Visit to an industrial cleaning firm that hires out machines and crews to quarries, cement works and grain stores. They want a remote-controlled tracked skid loader with a bucket, to clear culverts, silo floors and the spillage under conveyors. Men with shovels do this now, with their heads under running belts. They will take 40 a year.

**Access.** With its bucket on the floor it has to pass under 0.9 m and through openings 1.1 m wide, and fit a trailer bed 2.7 m long. The trailer leaves us 1,000 kg. Lashings end in shackles with 25 mm pins. The belly must clear lumps of 80 mm.

**Work.** Payload is 100 kg. It must scoop, scrape backwards, pick up loose stones, and drop a load onto a belt or barrow 0.55 m above the floor. It works on ramps of 15 degrees, turns on the spot on dry concrete and drives at 2.5 km/h or more. A crew is out for three hours at a time, with no sockets nearby.

**Conditions.** Wet spoil, stones and abrasive dust, but no explosive atmospheres. Electrics to IP54. Hire crews own a grease gun and a spanner set, and little patience. The operator stands clear with a belt transmitter. Loss of radio, or a stop button on the machine, must stop everything, including on a ramp.

**Money.** They expect to pay about €40,000, so it has to leave our works for about €24,000.

**Our side.** We cut, fold and weld plate, and have a small machine shop. The boring mill can't take anything as big as a whole machine frame, and we have no foundry of our own.

**Design reasoning**

I start with the numbers that size everything. I allow 800 kg for the machine and 100 kg for the load, so 8.8 kN stands on the tracks. A 15 degree ramp takes 900 × 9.81 × sin 15° = 2.3 kN, and rolling in spoil about 0.9 kN more. Turning on the spot will prove harder than climbing.

Power comes first. Half load is about 9 kW, so three hours need 27 kWh. At 150 Wh/kg a battery weighs 180 kg, and there is nowhere to charge it. A water-cooled three-cylinder diesel of 0.9 litres and 18.5 kW weighs about 72 kg and burns roughly 2.7 L/h. The fuel tank, 280 × 198 × 229 mm inside, holds 12.7 litres.

Two closed-loop piston pumps would drive the tracks most smoothly, but they don't fit a €24,000 machine. I take one triple gear pump, 3 × 4 cm³, and one five-section proportional valve. At 3,600 rpm each section gives about 13 L/min: two for the tracks, one for the bucket work. With all three at the 180 bar relief the pump takes about 39 N m. Fan and alternator add 3, and the engine has 49.

**Getting the load out at 0.55 m**

Two lift arms beside the hood would need some 60 mm a side. The decks over the tracks are 250 mm wide and carry tanks of 204 mm, so the arms would have to go outside and leave 40 mm a side in the opening. One central arm in a 280 mm notch of the hood keeps both decks free. It is 610 mm long and pivots at 590 mm, so at 20 degrees above level the bucket's pivot stands at 799 mm.

A plain bucket tipped 45 degrees there has its lip at only about 340 mm. A longer arm would cure that, but would bring the machine nearer to tipping. Instead I split the bucket: a fixed mouldboard behind, and a hinged clam that carries floor and front edge. With the bucket level and the clam open, the load drops past side plates whose lowest point is at about 650 mm. The same clam grips stones, and tipped forward it scrapes backwards on its front edge.

With the arm level, payload, bucket and arm load the pivot with about 2.0 kN m. The lift cylinder, bore 63, pushes 3,117 mm² × 16 MPa = 50 kN. Its shortest lever, at full lift, is 81 mm, which gives 4.05 kN m. The tilt cylinder, bore 60 and rod 30, pulls 34 kN on 38 mm at worst: 1.3 kN m against roughly 0.6. Two cylinders of bore 40 work the clam. Load-holding valves keep lift and tilt up if a hose bursts.

A single arm suffers when one corner of the bucket meets a wall. Both tracks push 5.9 kN at 0.48 m from the middle, or 2.8 kN m. The root bushes are centred 126 mm apart, so one of them sees 25 kN with its share of the push. Half the lift cylinder's thrust at 180 bar can add 28 kN, which makes 38 MPa on 35 × 40 mm of bronze. Hence the hardened 35 mm pin and two 15 mm towers.

**Turning on concrete**

The tracks are bought, 230 mm wide, with 42 links of 72 mm. The axles are 1,044 mm apart and the track centres 670 mm. With friction of 0.7, a spin turn asks 0.7 × 8.8 × 1,044 / (4 × 670) = 2.4 kN of each track, plus 0.4 kN of rolling. A bought hub drive with motor, planetary gear and spring brake gives 440 N m on a 149 mm pitch radius: 2.95 kN. Its 56 rpm makes 3.1 km/h.

Three rollers a side run on ball bearings. The idlers get taper roller bearings for the side load of turning. Every wheel has lip seals behind a grease-packed labyrinth, because abrasive slurry would soon cut a bare lip. Stones caught in the track push the idler back 30 mm against a spring of 14 mm wire. At 146 N/mm and 40 mm of preload it holds 5.8 kN, against twice 1.6 when backing up the ramp, so normal driving doesn't move it; a spin turn at full pull just can. A grease cylinder takes up slack.

**What has to be bored, and when**

The chassis is a tub of 5 and 6 mm S355 between the tracks, with two 100 × 50 × 5 box tubes running through it to the track beams. Even the whole loaded machine on one track and one tube gives 8.8 kN × 129 mm / 22,500 mm³ = 50 MPa. Laser-cut, folded and welded plate suits 40 machines a year and needs no tooling of its own, which serves the cost target.

The arm's pivot and the lift cylinder's foot need true holes, and the finished chassis won't go on our mill. So towers, lift lugs and the wall between them are welded and line bored as a frame of their own, then welded in. That last weld can still pull the bores a little. The pins have 0.1 mm of play before the bushes are pressed in, and about half of it after. If the first chassis strays further, its bores must be finished in place.

The pins of arm, bucket and cylinders are 42CrMo4, hardened and ground, each held by a welded flag and one bolt. Rollers are turned from C45 bar. The idlers are the exception: at 260 mm across, with a thin web, they come as ductile iron castings from an outside foundry. The blades and sprockets are cut from 450 HB plate. The hood is 2.5 mm mild steel, folded and powder coated.

**Spoil, heat and hoses**

Spoil falls in beside the lift cylinder, so a wall behind it shields the engine, and a 230 × 120 mm hole in the floor lets it out. The radiator stands at the tail. Baffles and a foam seal in the hood keep hot air from returning to the fan, and a shield walls off the silencer.

Four hoses run down the arm: two for tilt, and two for the clam, which a tee block on the bucket shares out. The hood's leads cross at its hinge. The stop button and the receiver's stop relays lie in series with the coils of two contactors. Opening any of them centres the valves, sets the track brakes and stops the engine. The current for all this passes through both contactors, because one alone could weld shut, and then neither the button nor the stop relays would stop anything. A reset relay lets the two close only after both have opened, so with one of them welded the engine doesn't start again.

Assembly runs from the painted chassis to the wheels and drives, then the tracks, levered on with the idlers back. Lift cylinder, engine, tanks and electrics follow, then arm and bucket. The hood swings down last over the tailpipe. It opens 59 degrees on two gas springs, one of which locks. Twenty grease nipples serve pivots and wheels, and a belly cover gives access to the sump.

**Against the brief**

- Height: met, 789 mm over the beacon, of 900.
- Width: met, 987 mm over the bolts that lock the clam's hinge pins, of 1,100.
- Length: met, about 2,440 mm from clam to stop button, of 2,700.
- Belly: met, 90 mm under the cover's bolt heads, against 80.
- Mass: to be weighed. My allowance is 800 kg, but adding up the pieces comes nearer 900 before oil, fuel and hoses. Above the trailer's 1,000, plate must come out.
- Payload: lifting 100 kg is met. Stability is to be tested. With the arm level the load sits 1.0 m ahead of the idler axle, so a threefold margin needs the centre of mass 300 × 1.0 / 800 = 0.38 m behind that axle, to be worked out before release; short of it, weight must move aft.
- Drop height: met with the clam open, 650 mm against 550, missed by plain tipping.
- Scooping, back-scraping and gripping: provided for, to be tried in real spoil.
- Ramp: pull is met, 5.9 kN against 3.2, and each brake holds 620 N m, or 4.2 kN, against 2.3 in all. Tipping on the ramp depends on the same centre of mass and is to be tested.
- Spin turn: to be tested. At 800 kg the drives just suffice, 2.95 kN against 2.8; at 900 kg it needs 3.2 kN, which they reach only near the relief setting. If they stall, 8 cm³ motors must replace the 7 cm³ ones, at 2.7 km/h.
- Speed: met by calculation, 3.1 km/h against 2.5.
- Three hours: about 4 by estimate, with up to 2 litres left below the tap, to be tested.
- Shackles: met, with 32 mm holes for 25 mm pins.
- IP54: met by the receiver, the valve driver's box and the stop button, which are IP66 or better. The rest, among it the fuses, the isolator, the throttle servo and the lamps, carries no stated rating and is to be tested, as the slotted hood only sheds rain.
- Stopping: provided for, to be proved on the first machine, also with either contactor held shut.
- Upkeep: a grease gun and spanners do, except for the tanks' drain plugs, the hub drives' oil plugs and the sprockets' screws, whose hexagon keys must come with the machine. Reach to the roller nipples is to be tried; if poor, they must move.
- Cost: not costed. Quotes must show whether it meets €24,000. Gear pump, folded plate and bought cylinders serve it.

Two compromises remain. The oil tank holds 21 litres for 39 L/min, so a 4 kW cooler has to carry the heat. Its size is still to be proved by a heat balance. And nothing senses the arm's position: the operator works by sight, and the lift and tilt cylinders stop at their ends.

design.py (build123d, millimetres) builds the pieces and their assembly, and ends with product, the parts list, where each made piece names the folder of its shop programs. Its other words: bodies: what moves as one, the first standing still; joins: how the copies of a body hold; joints: a tree, each at 0 in the pose drawn; stops: copies that meet at the end of a range; loops: pins that close a linkage; couples: gears, screws, belts and cables; rolls: how it runs on the floor; springs: their two ends; cables: drawn only; order: each copy with the way it comes from, and how far; show: about six seconds of the product at work; along: threaded on before the wire is fixed; digs: goes into the ground; carries: the load of its use; yearly: how many are made in a year; spec: the ratings, loads, sizes and flows of such a product; drives: what moves each axis; tools: tool points with their payload. Part 1 of 5:

FILE: design.py
"""Low radio-controlled tracked skid loader with a four-in-one bucket. The nose points to -x; the left side is -y."""

import math

from build123d import *


SIDES = (-1, 1)  # left, right

# Track, sprocket and hub drive
TRACK_Y, TRACK_W, TRACK_PITCH, TRACK_LINKS, TEETH = 335, 230, 72, 42, 13
TREAD_R, CARCASS_R, PATH_R, CORE_R, GUIDE_R = 172, 158, 140, 130, 121
GUIDE_IN, GUIDE_W, CORE_L, POCKET_L, POCKET_W = 17, 20, 24, 46, 26  # guide lugs, core bars and tooth pockets
SPROCKET_X, AXLE_Z = 530, TREAD_R
TRACK_SPAN = (TRACK_LINKS - TEETH) * TRACK_PITCH / 2
IDLER_X = SPROCKET_X - TRACK_SPAN
SPROCKET_T, TOOTH_R, TOOTH_TIP, GULLET = 20, 152, 14, 32
HUB_D, HUB_OUT, HUB_FLANGE_D, SPROCKET_PCD = 190, 105, 234, 214
DRIVE_PILOT, DRIVE_PCD, DRIVE_BOLTS, DRIVE_PORTS, DRIVE_SHOULDER = 140, 175, 8, (150, 180), 122
MOTOR_HOLE, KEY_HOLE, GASKET_D, GASKET_T = 124, 20, 150, 10  # in a tub side, for the motor and for the key to its screws; foam squeezed to 7

# Track beam
BEAM_FRONT, BEAM_REAR, BEAM_TOP, BEAM_LEDGE, BEAM_LOW = -600, 315, 260, 195, 80
BEAM_HALF, CHANNEL_T, CHANNEL_R, CHANNEL_LAP = 74, 5, 10, 10
BEAM_NOSE = (25, 215)  # the top is set back from this height on, so that the track clears it by 13 at full recoil
SKIRT_T, SKIRT_SEAM, SKIRT_NOSE = 10, -95, (64, 35)
DRIVE_PLATE_T, DRIVE_PLATE_R = 12, 105
WINDOW_X, WINDOW_Z = (68, 202), (180, 228)
ROLLER_XS, ROLLER_D, ROLLER_HALF, ROLLER_TREAD = (-334, -19, 198), 150, 68, 27
ROLLER_Z = AXLE_Z - PATH_R + ROLLER_D / 2
ROLLER_WAIST, ROLLER_NECK, ROLLER_HUB, ROLLER_BORE, ROLLER_DISH, ROLLER_SEAT = 60, 28, 72, 40, 120, 33
BEARING_ID, BEARING_OD, BEARING_W = 25, 52, 15  # ball bearing 6205, play C3
SEAT_D, JOURNAL_D = BEARING_OD - 0.02, BEARING_ID - 0.01  # ground tight (N7) in the wheels, which turn under the load, and to slide (g6) on the shafts
TAPER_T, CUP_W = 16.25, 13  # the idlers' taper roller bearing 30205, of the same bore and outside
SEAL_ID, SEAL_W, COLLAR_L, COLLAR_BORE, SHAFT_D, SHAFT_TAP = 35, 7, 25.5, BEARING_ID + 0.1, 30, 20  # shaft seal DIN 3760 35 x 52 x 7
COLLAR_NOSE, COLLAR_LEAD = 32, 4  # a cone of 20 degrees opens the seal's lip
CAP_D, CAP_T, CAP_GAP, CAP_SUNK = 62, 4, 0.6, 3  # the collar's dirt cap, in a recess of the wheel: a labyrinth packed with grease
SHIM_T = 0.5  # none to two at each end of a shaft, to suit the welded beam
WHEEL_END = BEARING_W + COLLAR_L + SHIM_T  # from a bearing's shoulder to the plate that carries the shaft
SEAL_FACE = BEARING_W + COLLAR_LEAD + SEAL_W  # from a bearing's shoulder to the mouth of its seat
WHEEL_FACE = SEAL_FACE + CAP_SUNK
IDLER_R, IDLER_RIM, IDLER_WEB, IDLER_HUB, IDLER_NECK, IDLER_SEAT = CORE_R - 0.1, (28, 22), 14, 80, 20, 12
IDLER_CUP, IDLER_FLANK = IDLER_SEAT + BEARING_W - TAPER_T, 30  # the shaft's shoulders are ground to suit its wheel, for 0.05 of end play
YOKE_T, YOKE_IN, YOKE_TOP, YOKE_NECK, YOKE_LOW, YOKE_BACK, YOKE_PLATE_T, YOKE_SINK = 15, IDLER_SEAT + WHEEL_END, 229.5, 190, 140.5, 136, 15, 26.9
RAIL, RAIL_L, RAIL_XS, RAIL_PLAY = (20, 15), 165, (-590, -570), 0.5  # slide rails under and over the yoke
TENSION_Z, RECOIL, TAKE_UP = 216, 30, 25
SPRING_WIRE, SPRING_D, SPRING_COILS, SPRING_FITTED, SPRING_FREE = 14, 72, 13.5, 280, 320  # preload 5.9 kN, twice a track's pull
SPRING_X = IDLER_X + YOKE_BACK + YOKE_PLATE_T
RAM_D, RAM_PLAY, RAM_NOSE, RAM_FLANGE, RAM_ROD, RAM_TAP = 30, 0.06, 50, 12, 80, 21
KEEPER, KEEPER_HEAD, KEEPER_THREAD = (16, 40), (24, 10), (12, 18)  # shoulder screw ISO 7379 that keeps the spring preloaded
GUIDE_D, GUIDE_BORE, GUIDE_HOLE, GUIDE_SUNK = 40, 27, 17, 10
GUIDE_L, GUIDE_END = SPRING_FITTED - RAM_NOSE - RECOIL, KEEPER[1] - RECOIL
RAM_NOSE_D, RAM_FLANGE_D, GLAND_BORE = SPRING_D - 2 * SPRING_WIRE - 2, SPRING_D - 2, RAM_D + 0.2
GREASER_D, GREASER_L, GREASER_BORE, GREASER_STUD, BULKHEAD_T = 50, 90, 75, 37, 15
ADJUSTER_D, ADJUSTER_DEEP, ADJUSTER_TAP, ADJUSTER_H = 10, 10, 13, 28  # fill and bleed valve, M10 x 1
CLIP_Z, CLIP_T, CLIP_GROOVE, GLAND_T, RAM_SEAL = 4, 1.75, (42.5, 1.85), 2, (40, 7)  # circlip DIN 472 40 x 1.75 and rod seal 30 x 40 x 7
GREASER_X = SPRING_X + SPRING_FITTED + RAM_FLANGE + RAM_ROD + TAKE_UP - GREASER_BORE
BULKHEAD_X = GREASER_X + GREASER_L

# Chassis
TUB_HALF, TUB_T, FLOOR_T, FLOOR_Z, TUB_REAR = 200, 6, 5, 105, 720
TUB_KEEL, TUB_BOW, TUB_STERN = (-575, 640), (-625, 185), 200
CROSS, CROSS_XS = (100, 50, 5, 8), (-230, 90)  # box tube
CLAMP_Y, CLAMP, CLAMP_PITCH, CLAMP_FOOT, CLAMP_BOSS, HOSE_D = 170, (30, 54, 29), 30, 5, (12, 13), 16  # twin hose clamps on weld plates
NUT_HOLE, WELD_NUT, WELD_NUT_FLANGE = 9, (13, 10), (22.5, 3)  # weld nut ISO 21670 M8
DECK_Z, DECK_T, DECK_R, DECK_X, DECK_HALF, DECK_RAIL = 422, 5, 6, (-611, 628), 450, 39
DECK_FLANGE, DECK_RIBS, RIB_T = (270, 437), (-420, 50, 550), 8
TUB_TOP = DECK_Z - DECK_T
BUMPER_X, BUMPER_HALF, BUMPER_LOW, BUMPER_T, BUMPER_R = 850, 305, 235, 8, 10
EYE_T, EYE_R, EYE_HOLE, EYE_H, FRONT_EYE, REAR_EYE = 12, 34, 32, 90, (-650, 365), (874, 320)  # for lashing, lifting and towing (ISO 15818)
TOWER_IN, TOWER_T, TOWER_R, TOWER_FOOT, TOWER_HEEL, TOWER_BACK = 86, 15, 45, (-565, -140), 180, (-430, 630)
FRONT_WALL_X, TIE_X, TIE_Z, STAY_X = -550, -455, (520, 620), 395
MUD_WALL_X, MUD_WALL_TOP, LUG_STEP, CLEAN_OUT = -195, 405, 200, (-540, -310, 60)  # spoil that comes in with the lift cylinder stops here and falls out
SHELF, SHELF_PITCH, SHELF_Y = (260, 70, 10), 200, 165
HATCH, HATCH_X, HATCH_BOLTS = (200, 150), 300, (120, 95)

# Arm, drawn level about its pivot, with the tip toward -x
PIVOT, ARM_L, ARM_ANGLE, LIFT_RANGE = (-545, 590), 610, 47, (-9, 67)
CHEEK_IN, CHEEK_T, DOUBLER_T, ARM_END_R = 58, 12, 8, 45
ARM_CREST, ARM_HEEL, ARM_THROAT, ARM_BELLY = (-82, 125), (-350, -100), (-425, -25), (-180, -75)
CROSS_BAR, CROSS_BAR_D, CROSS_BAR_HALF, LIFT_EYE, TILT_BASE = (-133, 61), 50, 92, (-301, 22), (-55, 162)
BUSH_FLANGE, BUSH_FLOAT, BUSH_GROOVE = 2.5, 0.5, (4, 1)  # a bush's thrust flange, the play beside it, and its grease grooves
ARM_TUBE_D, TIP_TUBE_D, ROOT_HALF, TIP_HALF, LIFT_BOSS_D, CROSS_BAR_CHAMFER = 60, 55, TOWER_IN - BUSH_FLANGE - BUSH_FLOAT, 79, 50, 5
WEB_T, TOP_WEB, LOW_WEB = 6, ((-570, 6), (-180, 82)), ((-570, -26), (-430, -12))
ARM_OUT = CHEEK_IN + CHEEK_T + DOUBLER_T
LIFT_BASE, LIFT_FOOT, LIFT_LUG_T, TILT_LUG_T = (-265, 250), (-305, -155), 15, 15
ROOT_PIN, TIP_PIN, HINGE_PIN, PIN_PLAY, PIN_SPIGOT = 35, 30, 25, 0.1, 16
BUSHES = {"root": (ROOT_PIN, 42, 40, 52), "tip": (TIP_PIN, 36, 35, 48), "hinge": (HINGE_PIN, 31, 25, 42)}  # bore, seat, length in it, flange
PRESS = 0.07  # closes a bush's bore by 0.05, which leaves half of the pin's play
FLAG_T, FLAG_R, FLAG_TAIL, FLAG_PITCH = 8, 24, 10, 36

# Cylinders: bore, rod, closed length, stroke, tube, pin, its bush, eye width, neck, base, piston, gland, port thread, ways of the eyes' grease nipples
LIFT = dict(bore=63, rod=35, closed=475, stroke=250, tube=75, pin=30, bush=34, eye=35, neck=34, base=28, piston=50, gland=67, port=16.7, nipples=(90, -90))
TILT = dict(bore=60, rod=30, closed=450, stroke=250, tube=70, pin=25, bush=28, eye=40, neck=38, base=22, piston=40, gland=50, port=16.7, nipples=(135, 90))
CLAM = dict(bore=40, rod=25, closed=275, stroke=100, tube=50, pin=20, bush=23, eye=25, neck=24, base=18, piston=32, gland=65, port=13.2, nipples=(100, 90))

# Carrier and bucket, drawn upright about the arm's tip
BUCKET_ANGLE, TILT_RANGE, CLAM_RANGE = 11, (-112, 29), (0, 76)  # the floor dumps at 45 degrees at full lift
TILT_EYE = (-10, 132)
CARRIER_U, CARRIER_T, CARRIER_SIDE_T, MOUNT_T = -150, 15, 15, 20
MOUNT_HALF, MOUNT_W, MOUNT_BOLT_Y, MOUNT_BOLT_WS = 165, (-35, 205), 122, (0, 170)
DOWEL_D, DOWEL_L, DOWEL_OUT, DOWEL_PLAY = 12, 30, 12, 0.2  # two dowels ISO 2338 place the bucket on the carrier
BUCKET_HALF, BUCKET_SIDE_T = 480, 8
BOARD_U, BOARD_T, BOARD_R, BOARD_TOP, BOARD_RAKE, BOARD_TOE = -245, 5, 10, 308, 42, 75
GUARD, GUARD_HALF = ((-242.5, 395), (-292, 445), (-332, 406)), 391
BOARD_BACK = BOARD_U + BOARD_T
BUCKET_HEEL, BUCKET_TOE, BUCKET_SHOULDER = (-155, -60), (-318, -85), ((-165, 240), (-214, 268))
SPINE, SPINE_W, BUCKET_RIB_T = (50, 50, 4, 6), 280, 10  # box tube behind the mouldboard
EDGE_W, EDGE_T, EDGE_BEVEL, EDGE_LAND = 100, 12, 30, 1.5
CLAM_HINGE, CLAM_EYE, CLAM_BASE, CLAM_FLAG = (-264, 386), (-197, 425), (-197, 55), 257
CLAM_IN, CLAM_T, CLAM_FLOOR_T, CLAM_TUBE_D, HINGE_LUG_T = 456, 8, 6, 45, 12
CLAM_FLOOR_L = 108  # the clam shuts with its floor on the tip of the mouldboard's blade
CLAM_PAD_Y, CLAM_PAD_W, CLAM_PAD_T = 400, (12, 110), 10  # spreads a clam cylinder's thrust into the bucket's side
CLAM_HEEL, CLAM_SLOPE, CLAM_NOSE, CLAM_BROW = (-322, -84), BUCKET_ANGLE, (-525, 245), (-350, 420)
CLAM_Y = CLAM_IN - 0.5 - CLAM["eye"] / 2
EAR_Y = 2 * CLAM_Y - CLAM_IN - CLAM_T / 2
CLAM_TUBE = (GUARD_HALF + HINGE_LUG_T + BUSH_FLANGE + BUSH_FLOAT, BUCKET_HALF - BUCKET_SIDE_T - BUSH_FLANGE - BUSH_FLOAT)
TEE_Y, TEE_SIZE, TEE_IN, TEE_OUT = -250, (30, 60, 54), 18, 16  # half spacings of its ports, with room for a spanner on each hose nut

# Hood
HOOD_T, HOOD_R, HOOD_HALF, HOOD_LOW, HOOD_CREASE, HOOD_TOP, HOOD_ROOF = 2.5, 3, 450, 425, 627, 705, 390
NOSE_X, NOSE_LEAN, NOTCH_HALF, NOTCH_TOP, HOOD_LIP = -616, 19, 140, 680, 3
TAIL_CORNER_X, TAIL_SWEEP, TAIL_HALF, TAIL_LEAN = 670, 40, 225, 6
TAIL_X = TAIL_CORNER_X + (HOOD_HALF - TAIL_HALF) * math.tan(math.radians(TAIL_SWEEP))
SLOTS, SLOT_X, SLOT_PITCH, SLOT_W, SLOT_LEAN = 23, -364, 30, 9, 23
SLOT_DOWN, SLOT_UP, SLOT_RISE = 170, 36, 1.5  # the first slot's reach from the crease; each next one stands higher
HATCHWAY_X, HATCHWAY_Z = (332, 432), (518, 610)  # the opening in front of the isolator's key
BEACON, BEACON_PCD, ANTENNA, FILLER, FILLER_HOLE = (95, -155), 150, (-275, -30), (80, 310), 140
LAMP_Y, LAMP_Z, LAMP_X, LAMP_TUBE_D, TUBE_WALL = 310, 538, -618, 160, 2
BAR_Y, BAR_UP, BAR, BAR_FOOT, BAR_BOLTS = 335, 228, (215, 40, 24), 4, 65
STUB_Y, STUB_Z, STUB_D, STUB_END = -320, 562, 180, 900
LATCH_Y, LATCH_OFF, LATCH_DOWN, LATCH_REACH, LATCH_OPEN, LATCH_BOLT_Z = 422, 15, 30, 120, 80, 395
LATCH_STRETCH, LATCH_HORN = 10, 4
LUG_T, LUG_H, LUG_GAP, CLEVIS_D = 5, 35, 11, 8
CLEVIS_HEAD, CLEVIS_END, CLEVIS_GROOVE = (13, 3), 4, (6, 0.8)  # for an E-clip DIN 6799 6
HOOD_HINGE, HOOD_HINGE_Y, HINGE_DOUBLER = (BUMPER_X + LUG_H, 390), 188, (60, 220)
BOW, BOW_HALF, BOW_XS, TAIL_BOW_HALF, TAIL_BOW_X = (50, 20, 2, 3), 380, (-130, 380), 255, 830  # box tube under the roof
STRUT_L, STRUT_STROKE, STRUT_Y, STRUT_X = 485, 200, 225, 605  # a lever of 230 when shut and 130 when open balances the hood
STRUT_FOOT, STRUT_HEAD = (STRUT_X, DECK_Z + LUG_H), (TAIL_BOW_X, HOOD_TOP - HOOD_T - BOW[1] - LUG_H)
GRILLE_W, GRILLE_L, GRILLE_PITCH, GRILLE_ROWS, GRILLE_COLUMNS = 11, 100, 16, (85, 197), (19, 13)  # way out for the cooling air
STOP_AT, STOP_FIELD, SWITCH_HOLE = (0, GRILLE_ROWS[1]), 80, 22.3  # the stop button stands free on the tail, where the driver walks; IEC 60947-5-1
BUFFER, BUFFER_H, BUFFER_STUD = (-560, 410), 20, 20
CLIP, LEAD_Y, LAMP_LEAD_Y, MAIN_LEAD_Y = (12, 30, 16), 140, -155, -216  # clips for the hood's leads and the battery's
COIL_LEAD_Y, COIL_CLIP_XS = 128, (-20, -130)  # and for the valve coils'

# Power unit and equipment under the hood
ENGINE_X, CRANK_Z, CRANKCASE_HALF, MOUNT_X, MOUNT_Z, MOUNT_H = 60, 305, 115, 290, 200, 50
FOOT_T, FOOT_W, FOOT_BOLTS = 6, 70, 20
BELL_D, BELL_BORE, BELL_PCD, PUMP_PLATE_T, PUMP_SPIGOT, PUMP_PILOT, PUMP_BOLTS = 270, 230, 250, 15, 5, 82.55, 106.4  # pump face SAE J744 A
PUMP_SHAFT_L, PUMP_SHOULDER = 31.8, 7.9  # from that face, for the 9-tooth spline 16-4
PUMP_X, PUMP_SECTIONS, COUPLING_PCD, FLYWHEEL_X = ENGINE_X - PUMP_PLATE_T, (-55, -115, -175), 130, 50
VALVE_X, BRIDGE_Z, BRIDGE_T, VALVE_PITCH, VALVE_FEET = -135, 409, 8, 42, (110, 68)
RADIATOR_X, RADIATOR_Z, RADIATOR_FEET, RADIATOR_SIZE = 585, 290, (42, 168), (54, 364, 365)
BAFFLE_T, BAFFLE_R, BAFFLE_X, BAFFLE_IN, BAFFLE_FLANGE, BAFFLE_GAP = 2, 2, 556, 184, 30, 14  # baffles beside the radiator part the hot tail from the fan's inlet
FOAM_X, FOAM_W, FOAM_DEEP, FOAM_SQUEEZE, FOAM_LEAD_HOLE = 545, 20, 20, 16, 16  # foam in the hood shuts the gap over them
GROMMET_AT, GROMMET = (-204, 440), (20, 14, 26)  # hole, bore, flange
SHIELD_X, SHIELD_Y, SHIELD_END, SHIELD_GAP, SHIELD_HOLE = 455, -250, 720, 6, 56  # a heat shield walls the silencer off
MUFFLER_D, MUFFLER_Z, MUFFLER_INLET, TAILPIPE_SHORT = 124, 545, -50, 5
FAN_X, FAN_Z, SHROUD_D, SHROUD_LAP = 450, 165, 300, 12
TANK_Y, TANK_W, TANK_H, TANK_T, TANK_LIFT, TANK_FOOT, TANK_BOLTS = 310, 204, 235, 3, 8, 35, 70
OIL_X, FUEL_X, OIL_FILLER = (-495, -30), (45, 325), (-230, 300)  # the diesel is filled through the roof
BOSS_D, BOSS_H, G1, G1_PITCH = 45, 16, 33.25, 2.309  # ISO 228 G 1
OIL_PORTS, FUEL_PORTS = ((-320, 475), (-70, 632), (-420, 500), (-65, 545)), ((290, 470), (150, 600), (230, 630))
SIGHT_GLASS, SUMPS, SUMP_HOLE, PORT_HOLE = (-230, 605), ((-120, 240), (200, 240)), 52, 35  # the drain plugs reach down through the deck
EARTHS = ((-570, -228), (470, 226), (330, -324))  # bolts on bare metal for battery, engine and fuse box
EARTH_PALM, EARTH_T, EARTH_L, EARTH_TUBE, EARTH_BORE, EARTH_BARREL = 16, 2.4, 39, 10.6, 8.2, 15  # ring terminal 35 mm2, M8
BATTERY, BATTERY_SIZE, BATTERY_PLAY = (-385, -320), (207, 175, 190), 0.3  # EN 50342 size L1
STRAP_T, STRAP_W, STRAP_R, STRAP_FOOT, PAD_T, PAD_SQUEEZE = 3, 40, 3, 37, 8, 1.5
UNIT_FOOT = 4
UNITS = {  # place on the deck, and half spacings of the bolts in the foot
    "main fuse": ((-160, -270), (0, 36)),
    "cooler": ((-70, -385), (152, 20)),
    "filter": ((50, -255), (62, 0)),
    "controller": ((205, -315), (92, 0)),
    "receiver": ((205, -410), (68, 0)),
    "fuse box": ((368, -255), (68, 0)),
    "panel": ((sum(HATCHWAY_X) / 2, -374), (45, 0)),
    "muffler": ((550, -345), (50, 80)),
    "fuel filter": ((393, 320), (0, 56)),
    "air cleaner": ((485, 325), (28, 66)),
}
PANEL_Y, PANEL_W, PANEL_H, PANEL_T, ISOLATOR_AT = -402, 130, 205, 3, (sum(HATCHWAY_X) / 2, sum(HATCHWAY_Z) / 2)
BOX, BOX_WALL, BOX_LID, PCB, PCB_R, PCB_HOLES, PCB_Z = (160, 120, 60), 3, 3, (136, 96, 1.6), 3, (63, 43), 14
BOX_SOCKETS, SOCKET_Z, SOCKET_D, SOCKET_L, PLUG_L = (-54, -18, 18, 54), 44, 22, 12, 32  # in the inboard wall, each with a key of its own
BOARD_PLUGS = (-48, -16, 17.5, 48)


def sind(angle):
    return math.sin(math.radians(angle))


def cosd(angle):
    return math.cos(math.radians(angle))


def tand(angle):
    return math.tan(math.radians(angle))


def step(point, length, angle):
    return point[0] + length * cosd(angle), point[1] + length * sind(angle)


def heading(a, b):
    return math.degrees(math.atan2(b[1] - a[1], b[0] - a[0]))


def four(a, b):
    """The corners of a bolt pattern; two places where one half spacing is 0."""
    return sorted({(i * a + 0, j * b + 0) for i in SIDES for j in SIDES})


def ring(diameter, count, start=0):
    return [step((0, 0), diameter / 2, start + 360 * k / count) for k in range(count)]


def face_through(bends):
    """A face from (way in, middle, way out) of each corner, joined by straight lines."""
    edges = []
    for (a, m, b), (c, _, _) in zip(bends, bends[1:] + bends[:1]):
        if math.dist(a, b) > 1e-6:
            edges.append(Edge.make_three_point_arc(a, m, b))
        if math.dist(b, c) > 1e-6:
            edges.append(Edge.make_line(b, c))
    face = Face(Wire(edges))
    return face if face.normal_at().Z > 0 else -face


def contour(*corners, radius=0):
    """A polygon; a corner (x, y, r) is rounded by r, the others by radius."""
    bends = []
    for before, here, after in zip(corners[-1:] + corners[:-1], corners, corners[1:] + corners[:1]):
        r, come, go = here[2] if len(here) > 2 else radius, heading(before, here), heading(here, after)
        turn = (go - come + 180) % 360 - 180
        back = r * tand(abs(turn) / 2)
        middle = step(here, r / cosd(turn / 2) - r, come + turn / 2 + math.copysign(90, turn))
        bends.append((step(here, -back, come), middle, step(here, back, go)))
    return face_through(bends)


def taut(*circles):
    """The outline of a string drawn anticlockwise round circles (x, y, r); r below 0 is a hollow, none a corner."""
    circles = [(*c, 0)[:3] for c in circles]
    runs = [heading(a, b) + math.degrees(math.asin((a[2] - b[2]) / math.dist(a[:2], b[:2]))) for a, b in zip(circles, circles[1:] + circles[:1])]
    bends = []
    for c, come, go in zip(circles, runs[-1:] + runs[:-1], runs):
        turn = (go - come) % 360 if c[2] >= 0 else -((come - go) % 360)
        bends.append(tuple(step(c, c[2], come + part * turn - 90) for part in (0, 0.5, 1)))
    return face_through(bends)


def strip(points, t, r):
    """The section of sheet t thick, folded along a middle line with the inside radius r."""
    ways = [heading(a, b) for a, b in zip(points, points[1:])]
    skins = {1: [], -1: []}
    for point, come, go in zip(points, ways[:1] + ways, ways + ways[-1:]):
        turn = (go - come + 180) % 360 - 180
        for hand, skin in skins.items():
            skin.append((*step(point, hand * t / 2 / cosd(turn / 2), come + turn / 2 + 90), 0 if not turn else r if hand * turn > 0 else r + t))
    return contour(*skins[-1], *skins[1][::-1])


def both_ends(half):
    """A turned profile (r, z) given from the bore round one end to the outside, with its mirror image."""
    return [*half, *((p[0], -p[1], *p[2:]) for p in half[::-1])]


def holes(places, diameter):
    """A round face at each place."""
    return [Face(Wire.make_circle(diameter / 2, Plane((x, y, 0)))) for x, y in places]


def across(point, y, side):
    """A place at (x, z) whose own z points along y, to that side."""
    return Location((point[0], y, point[1]), (-90 * side, 0, 0))


def lengthwise(x, y, z, way=1):
    """A place whose own z points along x."""
    return Location((x, y, z), (0, 90 * way, 0))


def pitched(point, angle, y=0):
    """A place at (x, z), turned nose down by the angle."""
    return Location((point[0], y, point[1]), (0, -angle, 0))


def swung(origin, angle, point):
    return step(step(origin, point[0], angle), point[1], angle + 90)


UP, DOWN = (Align.CENTER, Align.CENTER, Align.MIN), (Align.CENTER, Align.CENTER, Align.MAX)
TIP = swung(PIVOT, ARM_ANGLE, (-ARM_L, 0))
ARM, BUCKET = pitched(PIVOT, ARM_ANGLE), pitched(TIP, BUCKET_ANGLE)
NOSE = Plane((NOSE_X, 0, HOOD_LOW), x_dir=(0, -1, 0), z_dir=(-cosd(NOSE_LEAN), 0, sind(NOSE_LEAN)))


# ---------------------------------------------------------------- Undercarriage


def track_places(phase):
    """One place for each link, with y pointing out of the loop, starting over the sprocket."""
    radius, places = TEETH * TRACK_PITCH / 2 / math.pi, []
    for k in range(TRACK_LINKS):
        half, s = divmod((k + phase) * TRACK_PITCH, TRACK_LINKS * TRACK_PITCH / 2)
        bend = min(s, math.pi * radius)
        places.append(Rot(0, 0, 180 * half) * Location((TRACK_SPAN / 2 - (s - bend), 0, 0), -math.degrees(bend / radius)))
    return places


def links(phase, *corners):
    """One face for each link of the track."""
    face = contour(*corners)
    return [face.moved(place) for place in track_places(phase)]


def make_track():
    crown, half = math.sqrt(TREAD_R**2 - 15**2), POCKET_L / 2
    with BuildPart() as track:
        with BuildSketch(Plane.XZ):
            SlotCenterToCenter(TRACK_SPAN, 2 * CARCASS_R)
            SlotCenterToCenter(TRACK_SPAN, 2 * PATH_R, mode=Mode.SUBTRACT)
        extrude(amount=TRACK_W / 2, both=True)
        layers = [(-GUIDE_IN, 2 * GUIDE_IN, links(0, (-CORE_L / 2, CORE_R), (CORE_L / 2, CORE_R), (CORE_L / 2, PATH_R + 2), (-CORE_L / 2, PATH_R + 2)))]  # core bars
        for s in SIDES:  # tread blocks, staggered left and right, and guide lugs
            layers.append((s * (POCKET_W / 2 + 2), s * (TRACK_W / 2 - POCKET_W / 2 - 2), links(s / 4, (-22, CARCASS_R - 4), (22, CARCASS_R - 4), (15, crown), (-15, crown))))
            layers.append((s * GUIDE_IN, s * GUIDE_W, links(0, (-8, GUIDE_R), (8, GUIDE_R), (18, PATH_R + 2), (-18, PATH_R + 2))))
        add([Solid.extrude(Plane.XZ.offset(start) * face, (0, -wide, 0)) for start, wide, faces in layers for face in faces])
        with BuildSketch(Plane.XZ.offset(-POCKET_W / 2)):  # pockets for the teeth
            add(links(0.5, (3 - half, CORE_R), (half - 3, CORE_R), (half, TREAD_R), (-half, TREAD_R)))
        extrude(amount=POCKET_W, mode=Mode.SUBTRACT)
    return track.part


def make_sprocket():
    corners = []
    for k in range(TEETH):
        gullet, tooth = 360 * k / TEETH, 360 * (k + 0.5) / TEETH
        corners += [(*swung((0, 0), gullet, (x, CORE_R - 0.1)), 6) for x in (GULLET / 2, -GULLET / 2)]
        corners += [(*swung((0, 0), tooth, (x, TOOTH_R)), 4) for x in (TOOTH_TIP / 2, -TOOTH_TIP / 2)]
    with BuildPart() as sprocket:
        with BuildSketch(Plane.XZ):
            add(contour(*corners))
            Circle(HUB_D / 2, mode=Mode.SUBTRACT)
            add(holes(ring(SPROCKET_PCD, DRIVE_BOLTS, 22.5), 11), mode=Mode.SUBTRACT)
        extrude(amount=SPROCKET_T / 2, both=True)
    return sprocket.part


def make_drive_case():
    """The fixed part of the hub drive: spindle, flange, piston motor and brake valve. z points outboard."""
    with BuildPart() as case:
        with BuildSketch(Plane.XZ):
            add(contour((0, -195), (45, -195, 4), (45, -DRIVE_SHOULDER), (DRIVE_PILOT / 2 - 0.05, -DRIVE_SHOULDER, 2), (DRIVE_PILOT / 2 - 0.05, -BEAM_HALF), (98, -BEAM_HALF),
                        (98, -56), (85, -56), (85, -46), (59.95, -46), (59.95, 40), (69, 40), (69, 60), (0, 60)))
        revolve(axis=Axis.Z)
        with BuildSketch(Plane.XY.offset(-BEAM_HALF)):
            add(holes(ring(DRIVE_PCD, DRIVE_BOLTS, 22.5), 10))
        extrude(amount=17, mode=Mode.SUBTRACT)
        with Locations(*[lengthwise(-35, 0, -z, -1) for z in DRIVE_PORTS]):  # G 3/8 ports
            Cylinder(11, 25, align=UP)
        with Locations(lengthwise(35, 0, -DRIVE_PORTS[1])):  # case drain
            Cylinder(8, 22, align=UP)
    return case.part


def make_drive_hub():
    """The turning part of the hub drive: ring gear housing, sprocket flange and end cover."""
    r = HUB_D / 2 - 0.05
    with BuildPart() as hub:
        with BuildSketch(Plane.XZ):
            add(contour((60, -45.9), (r, -45.9), (r, -28), (HUB_FLANGE_D / 2, -28), (HUB_FLANGE_D / 2, -SPROCKET_T / 2), (r, -SPROCKET_T / 2), (r, HUB_OUT - 12),
                        (r - 2, HUB_OUT - 12), (r - 2, HUB_OUT - 10), (r, HUB_OUT - 10), (r, HUB_OUT, 4), (0, HUB_OUT), (0, 61), (70, 61), (70, 39.9), (60, 39.9)))
        revolve(axis=Axis.Z)
        with BuildSketch(Plane.XY.offset(-28)):
            add(holes(ring(SPROCKET_PCD, DRIVE_BOLTS, 22.5), 10))
        extrude(amount=28 - SPROCKET_T / 2, mode=Mode.SUBTRACT)
        with BuildSketch(Plane.XY.offset(HUB_OUT)):  # sockets of the oil plugs
            with Locations((0, 60), (60, 0)):
                RegularPolygon(5, 6)
        extrude(amount=-5, mode=Mode.SUBTRACT)
    return hub.part


def wheel_seat(shoulder, set_in=0):
    """The bore of a wheel from its middle outward: the seat for bearing and seal, and the recess for the dirt cap."""
    r, mouth, recess = SEAT_D / 2, shoulder + SEAL_FACE, CAP_D / 2 + CAP_GAP
    return [(ROLLER_BORE / 2, shoulder - set_in), (r, shoulder - set_in), (r, mouth - 0.8), (r + 0.8, mouth), (recess, mouth), (recess, shoulder + WHEEL_FACE)]


ROLLER_NIPPLE = lengthwise(ROLLER_WAIST / 2, 0, ROLLER_NECK - 8)  # beside the idler's rim, which enters the waist at full recoil
IDLER_WALL = (IDLER_HUB / 2 + 4 - ROLLER_BORE / 2) * cosd(IDLER_FLANK) + (IDLER_SEAT + WHEEL_FACE - IDLER_NECK) * sind(IDLER_FLANK)
IDLER_NIPPLE = Location((ROLLER_BORE / 2, 0, 0), (0, 90 - IDLER_FLANK, 0)) * Pos(0, 0, IDLER_WALL)


def make_roller():
    r, inner, floor = ROLLER_D / 2, ROLLER_HALF - ROLLER_TREAD, ROLLER_SEAT + WHEEL_FACE
    with BuildPart() as roller:
        with BuildSketch(Plane.XZ):
            add(contour(*both_ends([*wheel_seat(ROLLER_SEAT), (ROLLER_DISH / 2 - 6, floor), (ROLLER_DISH / 2, ROLLER_HALF), (r - 2, ROLLER_HALF), (r, ROLLER_HALF - 2),
                                    (r, inner), (ROLLER_HUB / 2, inner), (ROLLER_HUB / 2, ROLLER_NECK), (ROLLER_WAIST / 2, ROLLER_NECK)])))
        revolve(axis=Axis.Z)
        with Locations(ROLLER_NIPPLE):  # M8 x 1
            Hole(4, ROLLER_WAIST / 2)
    return roller.part


def idler_section(stock=0):
    """Half of the idler from the hub's end to the rim, with machining stock where it is turned."""
    (width, deep), hub, end = IDLER_RIM, IDLER_HUB / 2, IDLER_SEAT + WHEEL_FACE
    draft, neck = stock / 4, end - IDLER_NECK
    return [(hub + stock, end + stock), (hub + stock + draft, neck), (hub + 4, neck), (hub + 4 + (neck - IDLER_WEB / 2) * tand(IDLER_FLANK), IDLER_WEB / 2, 5),
            (CORE_R - deep, IDLER_WEB / 2, 4), (CORE_R - deep + 3, width / 2), (IDLER_R + stock, width / 2)]


def make_idler():
    with BuildPart() as idler:
        with BuildSketch(Plane.XZ):
            add(contour(*both_ends([*wheel_seat(IDLER_SEAT, IDLER_SEAT - IDLER_CUP), *idler_section()])))
        revolve(axis=Axis.Z)
        with Locations(IDLER_NIPPLE):  # M8 x 1 and the way for the grease
            Hole(4, 9)
            Hole(3.5, IDLER_WALL + 6)
    return idler.part


def wheel_shaft(shoulder):
    r, end = JOURNAL_D / 2, shoulder + BEARING_W + COLLAR_L
    with BuildPart() as shaft:
        with BuildSketch(Plane.XZ):
            add(contour(*both_ends([(0, end), (r - 0.8, end), (r, end - 0.8), (r, shoulder), (SHAFT_D / 2, shoulder)])))
        revolve(axis=Axis.Z)
        with Locations(Location((0, 0, end)), Location((0, 0, -end), (180, 0, 0))):  # M12
            Hole(6, SHAFT_TAP)
            Hole(5.1, SHAFT_TAP + 6)
    return shaft.part


def make_roller_shaft():
    return wheel_shaft(ROLLER_SEAT)


def make_idler_shaft():
    return wheel_shaft(IDLER_SEAT)


def sleeve(bore, outside, length, lead=0.0):
    with BuildPart() as part:
        Cylinder(outside / 2, length, align=UP)
        Cylinder(bore / 2, length, align=UP, mode=Mode.SUBTRACT)
        if lead:
            chamfer(part.edges().filter_by(GeomType.CIRCLE), lead)
    return part.part


CAP_Z = COLLAR_LEAD + SEAL_W + CAP_GAP


def make_collar():
    """The seal's hardened track, and the dirt cap in front of the seal."""
    bore, r, cap = COLLAR_BORE / 2, SEAL_ID / 2, CAP_D / 2
    with BuildPart() as collar:
        with BuildSketch(Plane.XZ):
            add(contour((bore, 0.5), (bore + 0.5, 0), (COLLAR_NOSE / 2, 0), (r, COLLAR_LEAD), (r, CAP_Z), (cap, CAP_Z), (cap, CAP_Z + CAP_T), (r + 3, CAP_Z + CAP_T), (r, COLLAR_L), (bore, COLLAR_L)))
        revolve(axis=Axis.Z)
    return collar.part


def make_wheel_shim():
    return sleeve(13, SEAL_ID, SHIM_T)


def make_bearing_inner():
    return sleeve(BEARING_ID, 33.6, BEARING_W)


def make_bearing_outer():
    return sleeve(34.2, BEARING_OD, BEARING_W)


def make_bearing_cup():
    with BuildPart() as cup:
        with BuildSketch(Plane.XZ):
            add(contour((20.5, 0), (BEARING_OD / 2, 0, 1), (BEARING_OD / 2, CUP_W), (23.7, CUP_W)))
        revolve(axis=Axis.Z)
    return cup.part


def make_bearing_cone():
    """With its rollers and cage, about the back of the cup."""
    front = TAPER_T - BEARING_W
    with BuildPart() as cone:
        with BuildSketch(Plane.XZ):
            add(contour((BEARING_ID / 2, front), (16, front), (16, 2.5), (21.05, 2.5), (23.65, CUP_W), (19, 14.5), (19, TAPER_T), (BEARING_ID / 2, TAPER_T, 1)))
        revolve(axis=Axis.Z)
    return cone.part


def make_wheel_seal():
    with BuildPart() as seal:
        with BuildSketch(Plane.XZ):
            add(contour((BEARING_OD / 2, 0), (BEARING_OD / 2, SEAL_W), (SEAL_ID / 2, SEAL_W), (SEAL_ID / 2, 1), (SEAL_ID / 2 + 2, 1), (SEAL_ID / 2 + 2, SEAL_W - 2),
                        (BEARING_OD / 2 - 2, SEAL_W - 2), (BEARING_OD / 2 - 2, 0)))
        revolve(axis=Axis.Z)
    return seal.part


def make_beam_channel():
    y, top, low = BEAM_HALF - CHANNEL_T / 2, BEAM_TOP - CHANNEL_T / 2, BEAM_LEDGE - CHANNEL_LAP
    with BuildPart() as channel:
        with BuildSketch(Plane.YZ.offset(BEAM_FRONT)):
            add(strip([(-y, low), (-y, top), (y, top), (y, low)], CHANNEL_T, CHANNEL_R))
        extrude(amount=BEAM_REAR - BEAM_FRONT)
        with BuildSketch(Plane.XY.offset(BEAM_TOP)):  # slot for the idler
            with Locations((BEAM_FRONT, 0)):
                RectangleRounded(2 * (IDLER_X + CORE_R + RECOIL - BEAM_FRONT), 2 * (GUIDE_IN + GUIDE_W + 4), 15)
        extrude(amount=-CHANNEL_T, mode=Mode.SUBTRACT)
        with BuildSketch(Plane.XZ):
            back = BEAM_FRONT + BEAM_NOSE[0]
            add([beam_window(), contour((BEAM_FRONT, BEAM_NOSE[1]), (back, BEAM_NOSE[1] + BEAM_NOSE[0]), (back, BEAM_TOP), (BEAM_FRONT, BEAM_TOP))])
        extrude(amount=BEAM_HALF, both=True, mode=Mode.SUBTRACT)
    return channel.part


def beam_window():
    (x0, x1), (z0, z1) = WINDOW_X, WINDOW_Z
    return contour((x0, z0), (x1, z0), (x1, z1), (x0, z1), radius=5)


def skirt_nose():
    return [(BEAM_FRONT, BEAM_LEDGE, 3), (BEAM_FRONT, BEAM_LOW + SKIRT_NOSE[1], 10), (BEAM_FRONT + SKIRT_NOSE[0], BEAM_LOW, 10)]


def make_front_skirt():
    with BuildPart() as skirt:
        with BuildSketch(Plane.XZ):
            add(contour(*skirt_nose(), (SKIRT_SEAM - 1.5, BEAM_LOW, 3), (SKIRT_SEAM - 1.5, BEAM_LEDGE, 3)))
            add(holes([(ROLLER_XS[0], ROLLER_Z)], 13.5), mode=Mode.SUBTRACT)
        extrude(amount=SKIRT_T / 2, both=True)
    return skirt.part


def make_rear_skirt():
    with BuildPart() as skirt:
        with BuildSketch(Plane.XZ):
            add(contour((SKIRT_SEAM + 1.5, BEAM_LEDGE), (SKIRT_SEAM + 1.5, BEAM_LOW), (BEAM_REAR, BEAM_LOW), (BEAM_REAR, BEAM_LEDGE), radius=3))
            add([beam_window(), *holes([(x, ROLLER_Z) for x in ROLLER_XS[1:]], 13.5)], mode=Mode.SUBTRACT)
        extrude(amount=SKIRT_T / 2, both=True)
    return skirt.part


def make_drive_plate():
    """The inner wall of a beam, which also carries the hub drive"""
    with BuildPart() as plate:
        with BuildSketch(Plane.XZ):
            add(contour(*skirt_nose(), (BEAM_REAR, BEAM_LOW), (BEAM_REAR, BEAM_TOP - 18), (WINDOW_X[1] + 30, BEAM_TOP - 18, 10), (WINDOW_X[1], BEAM_LEDGE, 10)))
            add(taut((BEAM_REAR, BEAM_LOW), (SPROCKET_X, AXLE_Z, DRIVE_PLATE_R), (BEAM_REAR, BEAM_TOP - 18)))
            add(holes([(x, ROLLER_Z) for x in ROLLER_XS], 13.5), mode=Mode.SUBTRACT)
            with Locations((SPROCKET_X, AXLE_Z)):
                Circle(DRIVE_PILOT / 2, mode=Mode.SUBTRACT)
                add(holes(ring(DRIVE_PCD, DRIVE_BOLTS, 22.5), 11), mode=Mode.SUBTRACT)
        extrude(amount=DRIVE_PLATE_T / 2, both=True)
    return plate.part


def channel_inside(low):
    y, top = BEAM_HALF - CHANNEL_T, BEAM_TOP - CHANNEL_T
    return contour((-y, low, 2), (y, low, 2), (y, top, CHANNEL_R + 1), (-y, top, CHANNEL_R + 1))


def make_bulkhead():
    """Takes the thrust of the tensioner"""
    with BuildPart() as bulkhead:
        with BuildSketch(Plane.YZ):
            add(channel_inside(BEAM_LEDGE - CHANNEL_LAP))
            add(holes([(0, TENSION_Z)], 21), mode=Mode.SUBTRACT)
        extrude(amount=BULKHEAD_T)
    return bulkhead.part


def make_beam_end():
    y = BEAM_HALF + SKIRT_T
    with BuildPart() as end:
        with BuildSketch(Plane.YZ):
            add(contour((-BEAM_HALF, BEAM_LOW), (y, BEAM_LOW), (y, BEAM_TOP, 15), (-BEAM_HALF, BEAM_TOP, 15), radius=3))
        extrude(amount=RIB_T / 2, both=True)
    return end.part


def make_slide_rail():
    with BuildPart() as rail:
        Box(RAIL_L, *RAIL)
    return rail.part


def yoke_cheek(side):
    """About the idler's axle, countersunk on its outer side"""
    top, low, neck = YOKE_TOP - AXLE_Z, YOKE_LOW - AXLE_Z, YOKE_NECK - AXLE_Z
    with BuildPart() as cheek:
        with BuildSketch(Plane.XZ):
            add(contour((-50, low, 8), (45, low, 8), (75, neck, 15), (YOKE_BACK, neck), (YOKE_BACK, top), (-50, top, 8)))
        extrude(amount=YOKE_T / 2, both=True)
        with Locations(across((0, 0), side * YOKE_T / 2, side)):
            CounterSinkHole(13.5 / 2, YOKE_SINK / 2, counter_sink_angle=90)
    return cheek.part


def make_yoke_cheek():
    return yoke_cheek(-1)


def make_right_yoke_cheek():
    return yoke_cheek(1)


def make_yoke_plate():
    with BuildPart() as plate:
        with BuildSketch(Plane.YZ):
            with Locations((0, (YOKE_TOP + YOKE_NECK) / 2 - TENSION_Z)):
                RectangleRounded(2 * (YOKE_IN + YOKE_T), YOKE_TOP - YOKE_NECK, 3)
            Circle(SPRING_D / 2)
            Circle(GUIDE_D / 2 + 0.15, mode=Mode.SUBTRACT)
        extrude(amount=YOKE_PLATE_T)
    return plate.part


def make_spring_guide():
    """The shoulder screw's head runs in its bore, and bears on its closed end."""
    r, bore, hole = GUIDE_D / 2, GUIDE_BORE / 2, GUIDE_HOLE / 2
    with BuildPart() as guide:
        with BuildSketch(Plane.XZ):
            add(contour((bore, -GUIDE_SUNK), (r, -GUIDE_SUNK), (r, GUIDE_L - 1), (r - 1, GUIDE_L), (hole, GUIDE_L), (hole, GUIDE_L - GUIDE_END), (bore, GUIDE_L - GUIDE_END)))
        revolve(axis=Axis.Z)
    return guide.part


def make_shoulder_screw():
    (d, length), (head, high), (thread_d, thread_l) = KEEPER, KEEPER_HEAD, KEEPER_THREAD
    with BuildPart() as screw:
        Cylinder(thread_d / 2, thread_l, align=DOWN)
        Cylinder(d / 2, length, align=UP)
        with Locations((0, 0, length)):
            Cylinder(head / 2, high, align=UP)
        with BuildSketch(Plane.XY.offset(length + high)):
            RegularPolygon(4, 6, major_radius=False)
        extrude(amount=-6.6, mode=Mode.SUBTRACT)
    return screw.part


def make_recoil_spring():
    return sleeve(SPRING_D - 2 * SPRING_WIRE, SPRING_D, SPRING_FITTED)


def make_tension_ram():
    r, nose, end = (RAM_D - RAM_PLAY) / 2, RAM_NOSE_D / 2, RAM_FLANGE + RAM_ROD
    with BuildPart() as ram:
        with BuildSketch(Plane.XZ):
            add(contour((0, -RAM_NOSE), (nose - 1, -RAM_NOSE), (nose, 1 - RAM_NOSE), (nose, 0), (RAM_FLANGE_D / 2, 0), (RAM_FLANGE_D / 2, RAM_FLANGE), (r, RAM_FLANGE),
                        (r, end - 4), (r - 1.5, end), (0, end)))
        revolve(axis=Axis.Z)
        with Locations(Location((0, 0, -RAM_NOSE), (180, 0, 0))):  # M12
            Hole(6, RAM_TAP)
            Hole(5.1, RAM_TAP + 6)
    return ram.part


SEAL_FLOOR = CLIP_Z + CLIP_T + GLAND_T + RAM_SEAL[1] + 0.25


def make_grease_cylinder():
    r, end, seat, groove, port = RAM_D / 2, GREASER_L + GREASER_STUD, RAM_SEAL[0] / 2, CLIP_GROOVE[0] / 2, ADJUSTER_D / 2
    with BuildPart() as cylinder:
        with BuildSketch(Plane.XZ):
            add(contour((seat + 1, 0), (GREASER_D / 2 - 1, 0), (GREASER_D / 2, 1), (GREASER_D / 2, GREASER_L), (8, GREASER_L), (8, GREASER_L + 6), (10, GREASER_L + 6),  # stud M20
                        (10, end - 1.5), (8.5, end), (port, end), (port, end - ADJUSTER_TAP), (port - 0.5, end - ADJUSTER_TAP), (port - 0.5, GREASER_BORE),  # M10 x 1 for the valve
                        (r, GREASER_BORE), (r, SEAL_FLOOR), (seat, SEAL_FLOOR), (seat, CLIP_Z + CLIP_GROOVE[1]), (groove, CLIP_Z + CLIP_GROOVE[1]), (groove, CLIP_Z), (seat, CLIP_Z), (seat, 1)))
        revolve(axis=Axis.Z)
    return cylinder.part


def make_adjuster_valve():
    """The grease nipple sits on a captive bleed screw; one turn of it lets the grease out downward."""
    with BuildPart() as valve:
        with BuildSketch(Plane.XZ):
            add(contour((0, -ADJUSTER_DEEP), (ADJUSTER_D / 2, -ADJUSTER_DEEP), (ADJUSTER_D / 2, 12), (2.4, 21), (2.4, 24), (3.25, 25.5), (2, ADJUSTER_H), (0, ADJUSTER_H)))
        revolve(axis=Axis.Z)
        for z, flats, high in ((0, 14, 11), (13, 11, 6)):
            with BuildSketch(Plane.XY.offset(z)):
                RegularPolygon(flats / 2, 6, major_radius=False, rotation=30)
            extrude(amount=high)
        with Locations(lengthwise(7, 0, 6)):
            Hole(1.5, 5)
    return valve.part


def make_ram_seal():
    """With its lips at their free size."""
    return sleeve(RAM_D - 1.2, RAM_SEAL[0] + 0.4, RAM_SEAL[1])


def make_gland_ring():
    return sleeve(GLAND_BORE, RAM_SEAL[0] - 0.2, GLAND_T)


def make_circlip():
    with BuildPart() as clip:
        with BuildSketch():
            Circle(CLIP_GROOVE[0] / 2)
            with Locations((0, -0.8)):
                Circle(CLIP_GROOVE[0] / 2 - 3.1, mode=Mode.SUBTRACT)
            Rectangle(7, CLIP_GROOVE[0], align=(Align.CENTER, Align.MAX), mode=Mode.SUBTRACT)
        extrude(amount=CLIP_T)
    return clip.part


# ---------------------------------------------------------------- Chassis


def keel_line(out=0.0):
    """The middle line of the tub's floor, from bow to stern."""
    z, x = FLOOR_Z - FLOOR_T / 2 - out, TUB_REAR - FLOOR_T / 2 + out
    return [(TUB_BOW[0] - out, TUB_BOW[1]), (TUB_KEEL[0] - out / 2, z), (TUB_KEEL[1] + out / 2, z), (x, TUB_STERN - out / 2), (x, DECK_Z - BUMPER_T)]


def make_tub_floor():
    with BuildPart() as floor:
        with BuildSketch(Plane.XZ):
            add(strip(keel_line(), FLOOR_T, CHANNEL_R))
        extrude(amount=TUB_HALF, both=True)
        with BuildSketch(Plane.XY.offset(FLOOR_Z)):  # hatch under the sump, with holes for weld nuts, drains and the clean-out
            with Locations((HATCH_X, 0)):
                RectangleRounded(*HATCH, 25)
                add(holes(four(*HATCH_BOLTS), NUT_HOLE))
            add(holes([(x, s * 150) for x in (-420, -70, 600) for s in SIDES], 22))
            with Locations((sum(CLEAN_OUT[:2]) / 2, 0)):
                RectangleRounded(CLEAN_OUT[1] - CLEAN_OUT[0], 2 * CLEAN_OUT[2], 25)
        extrude(amount=-FLOOR_T, mode=Mode.SUBTRACT)
    return floor.part


KEY_HOLES = [(SPROCKET_X + x, AXLE_Z + z) for x, z in ring(DRIVE_PCD, DRIVE_BOLTS, 22.5) if AXLE_Z + z > FLOOR_Z]  # the two lowest screws lie under the tub


def make_tub_side():
    bow, fore, aft, stern, top = keel_line(FLOOR_T / 2)
    with BuildPart() as side:
        with BuildSketch(Plane.XZ):
            add(contour((*bow, 10), (*fore, 15), (*aft, 15), (*stern, 15), top, (DECK_X[1], top[1]), (DECK_X[1], TUB_TOP), (DECK_X[0] + 5, TUB_TOP)))
            with Locations(*[(x, FLOOR_Z + CROSS[1] / 2) for x in CROSS_XS]):
                RectangleRounded(CROSS[0] + 0.3, CROSS[1] + 0.3, CROSS[3], mode=Mode.SUBTRACT)
            add([*holes([(SPROCKET_X, AXLE_Z)], MOTOR_HOLE), *holes(KEY_HOLES, KEY_HOLE)], mode=Mode.SUBTRACT)
        extrude(amount=TUB_T / 2, both=True)
    return side.part


def make_motor_gasket():
    return sleeve(MOTOR_HOLE, GASKET_D, GASKET_T)


def make_blanking_plug():
    """At its free size, with its bead behind the plate."""
    r = KEY_HOLE / 2
    with BuildPart() as plug:
        with BuildSketch(Plane.XZ):
            add(contour((0, -TUB_T - 4), (r - 1.5, -TUB_T - 4), (r + 0.8, -TUB_T - 1), (r + 0.1, -TUB_T), (r + 0.1, 0), (r + 3, 0), (r + 3, 2.5, 1.5), (0, 2.5)))
        revolve(axis=Axis.Z)
    return plug.part


def lashing_eye(reach):
    """About its hole, with its root toward +x."""
    with BuildPart() as eye:
        with BuildSketch(Plane.XZ):
            add(taut((0, 0, EYE_R), (EYE_R - 10, -EYE_H / 2), (reach, -EYE_H / 2), (reach, EYE_H / 2), (EYE_R - 10, EYE_H / 2)))
            Circle(EYE_HOLE / 2, mode=Mode.SUBTRACT)
        extrude(amount=EYE_T / 2, both=True)
    return eye.part


def make_front_eye():
    return lashing_eye(FRONT_WALL_X - FRONT_EYE[0])


def make_rear_eye():
    return lashing_eye(REAR_EYE[0] - TUB_REAR)

def box_tube(section, half):
    w, h, wall, r = section
    with BuildPart() as tube:
        with BuildSketch(Plane.XZ):
            RectangleRounded(w, h, r)
            RectangleRounded(w - 2 * wall, h - 2 * wall, r - wall, mode=Mode.SUBTRACT)
        extrude(amount=half, both=True)
    return tube.part


DRIVE_PLATE_IN = TRACK_Y - BEAM_HALF - DRIVE_PLATE_T


def make_cross_member():
    return box_tube(CROSS, DRIVE_PLATE_IN)


def make_clamp_plate():
    with BuildPart() as plate:
        Box(*CLAMP[:2], CLAMP_FOOT, align=UP)
        Cylinder(CLAMP_BOSS[0] / 2, CLAMP_BOSS[1], align=UP)
        Cylinder(4, CLAMP_BOSS[1], align=UP, mode=Mode.SUBTRACT)
    return plate.part


def make_hose_clamp():
    with BuildPart() as clamp:
        Box(*CLAMP, align=UP)
        Cylinder(4.5, CLAMP[2], align=UP, mode=Mode.SUBTRACT)
        Cylinder(CLAMP_BOSS[0] / 2 + 0.1, CLAMP_BOSS[1] - CLAMP_FOOT + 1, align=UP, mode=Mode.SUBTRACT)
        with Locations(*[lengthwise(0, s * CLAMP_PITCH / 2, AXLE_Z - FLOOR_Z - CROSS[1] - CLAMP_FOOT) for s in SIDES]):
            Cylinder(HOSE_D / 2 + 0.5, CLAMP[0], mode=Mode.SUBTRACT)
    return clamp.part


def make_beam_stay():
    with BuildPart() as stay:
        with BuildSketch(Plane.YZ):
            Rectangle(DRIVE_PLATE_IN - TUB_HALF - TUB_T, 120)
        extrude(amount=DRIVE_PLATE_T / 2, both=True)
    return stay.part


ROOT_FLAG, BASE_FLAG = -60, -75
TOWER_CLIPS = ((-500, 200), (-400, 200), (-470, 440))


def saddle():
    """The notch of a plate that stands over the front cross member."""
    x, half, top = CROSS_XS[0], CROSS[0] / 2 + 0.15, FLOOR_Z + CROSS[1] + 0.15
    return contour((x - half, FLOOR_Z - 1), (x + half, FLOOR_Z - 1), (x + half, top, CROSS[3]), (x - half, top, CROSS[3]))


def make_tower():
    with BuildPart() as tower:
        with BuildSketch(Plane.XZ):
            add(taut((TOWER_FOOT[0], FLOOR_Z), (TOWER_FOOT[1], FLOOR_Z), (TOWER_FOOT[1] - 15, TOWER_HEEL, 15), (MUD_WALL_X + 5, MUD_WALL_TOP - 10, 10), (MUD_WALL_X - 80, MUD_WALL_TOP + 20, -20),
                     (TOWER_BACK[0] - 20, TOWER_BACK[1] - 20, 20), (*PIVOT, TOWER_R)))
            add([*holes([PIVOT], ROOT_PIN), *holes([step(PIVOT, FLAG_PITCH, ROOT_FLAG)], 8)], mode=Mode.SUBTRACT)
            add(taut((*LIFT_BASE, FLAG_R + 3), (*step(LIFT_BASE, FLAG_PITCH, BASE_FLAG), FLAG_TAIL + 5)), mode=Mode.SUBTRACT)  # way for the lift cylinder's pin
            add([saddle(), *holes(TOWER_CLIPS, 6.6)], mode=Mode.SUBTRACT)  # notch and tooling holes
        extrude(amount=TOWER_T / 2, both=True)
    return tower.part


def make_front_wall():
    with BuildPart() as wall:
        with BuildSketch(Plane.YZ):
            Rectangle(TUB_HALF - TOWER_IN - TOWER_T, TUB_TOP - FLOOR_Z)
        extrude(amount=FLOOR_T)
    return wall.part


def make_mud_wall():
    """Stands on the front cross member between the towers, and holds the lift lugs in its notches"""
    low = FLOOR_Z + CROSS[1]
    with BuildPart() as wall:
        with BuildSketch(Plane.YZ):
            with Locations((0, low)):
                Rectangle(2 * TOWER_IN, MUD_WALL_TOP - low, align=(Align.CENTER, Align.MIN))
                with Locations(*four(LIFT_LUG_OUT - LIFT_LUG_T / 2, 0)):
                    Rectangle(LIFT_LUG_T + 0.3, LUG_STEP - low, align=(Align.CENTER, Align.MIN), mode=Mode.SUBTRACT)
        extrude(amount=FLOOR_T)
    return wall.part


def make_tower_tie():
    with BuildPart() as tie:
        with BuildSketch(Plane.YZ):
            Rectangle(2 * TOWER_IN, TIE_Z[1] - TIE_Z[0])
        extrude(amount=RIB_T / 2, both=True)
    return tie.part


def make_lift_lug():
    with BuildPart() as lug:
        with BuildSketch(Plane.XZ):
            add(taut((LIFT_FOOT[0], FLOOR_Z), (LIFT_FOOT[1], FLOOR_Z), (LIFT_FOOT[1] - 15, LUG_STEP - 15, 15), (MUD_WALL_X - 5, LUG_STEP + 10, -10), (*LIFT_BASE, 32)))
            add([saddle(), *holes([LIFT_BASE], LIFT["pin"]), *holes([step(LIFT_BASE, FLAG_PITCH, BASE_FLAG)], 8)], mode=Mode.SUBTRACT)
        extrude(amount=LIFT_LUG_T / 2, both=True)
    return lug.part


def make_shelf():
    """Carries two engine mounts, or one end of the valve bridge"""
    with BuildPart() as shelf:
        with BuildSketch():
            RectangleRounded(*SHELF[:2], 5)
            add(holes(four(SHELF_PITCH / 2, 0), 10), mode=Mode.SUBTRACT)
        extrude(amount=-SHELF[2])
    return shelf.part


def make_radiator_shelf():
    """Reaches back to the tub's stern, so that hot air can't return under the radiator"""
    front, back = -RADIATOR_FEET[0] - 15, TUB_REAR - FLOOR_T - RADIATOR_X
    with BuildPart() as shelf:
        with BuildSketch():
            with Locations((front, 0)):
                Rectangle(back - front, 2 * TUB_HALF, align=(Align.MIN, Align.CENTER))
            add([*holes(four(*RADIATOR_FEET), 8), *holes([(back - 25, y) for _, y in four(0, RADIATOR_FEET[1])], 14)], mode=Mode.SUBTRACT)
        extrude(amount=-RIB_T)
    return shelf.part


def unit_bolts(name):
    (x, y), spacing = UNITS[name]
    return [(x + dx, y + dy) for dx, dy in four(*spacing)]


STRAP_BOLTS = [(BATTERY[0] + s * (BATTERY_SIZE[0] / 2 + 26), BATTERY[1]) for s in SIDES]
TANK_ENDS = [(x, way) for tank in (OIL_X, FUEL_X) for x, way in zip(tank, SIDES)]
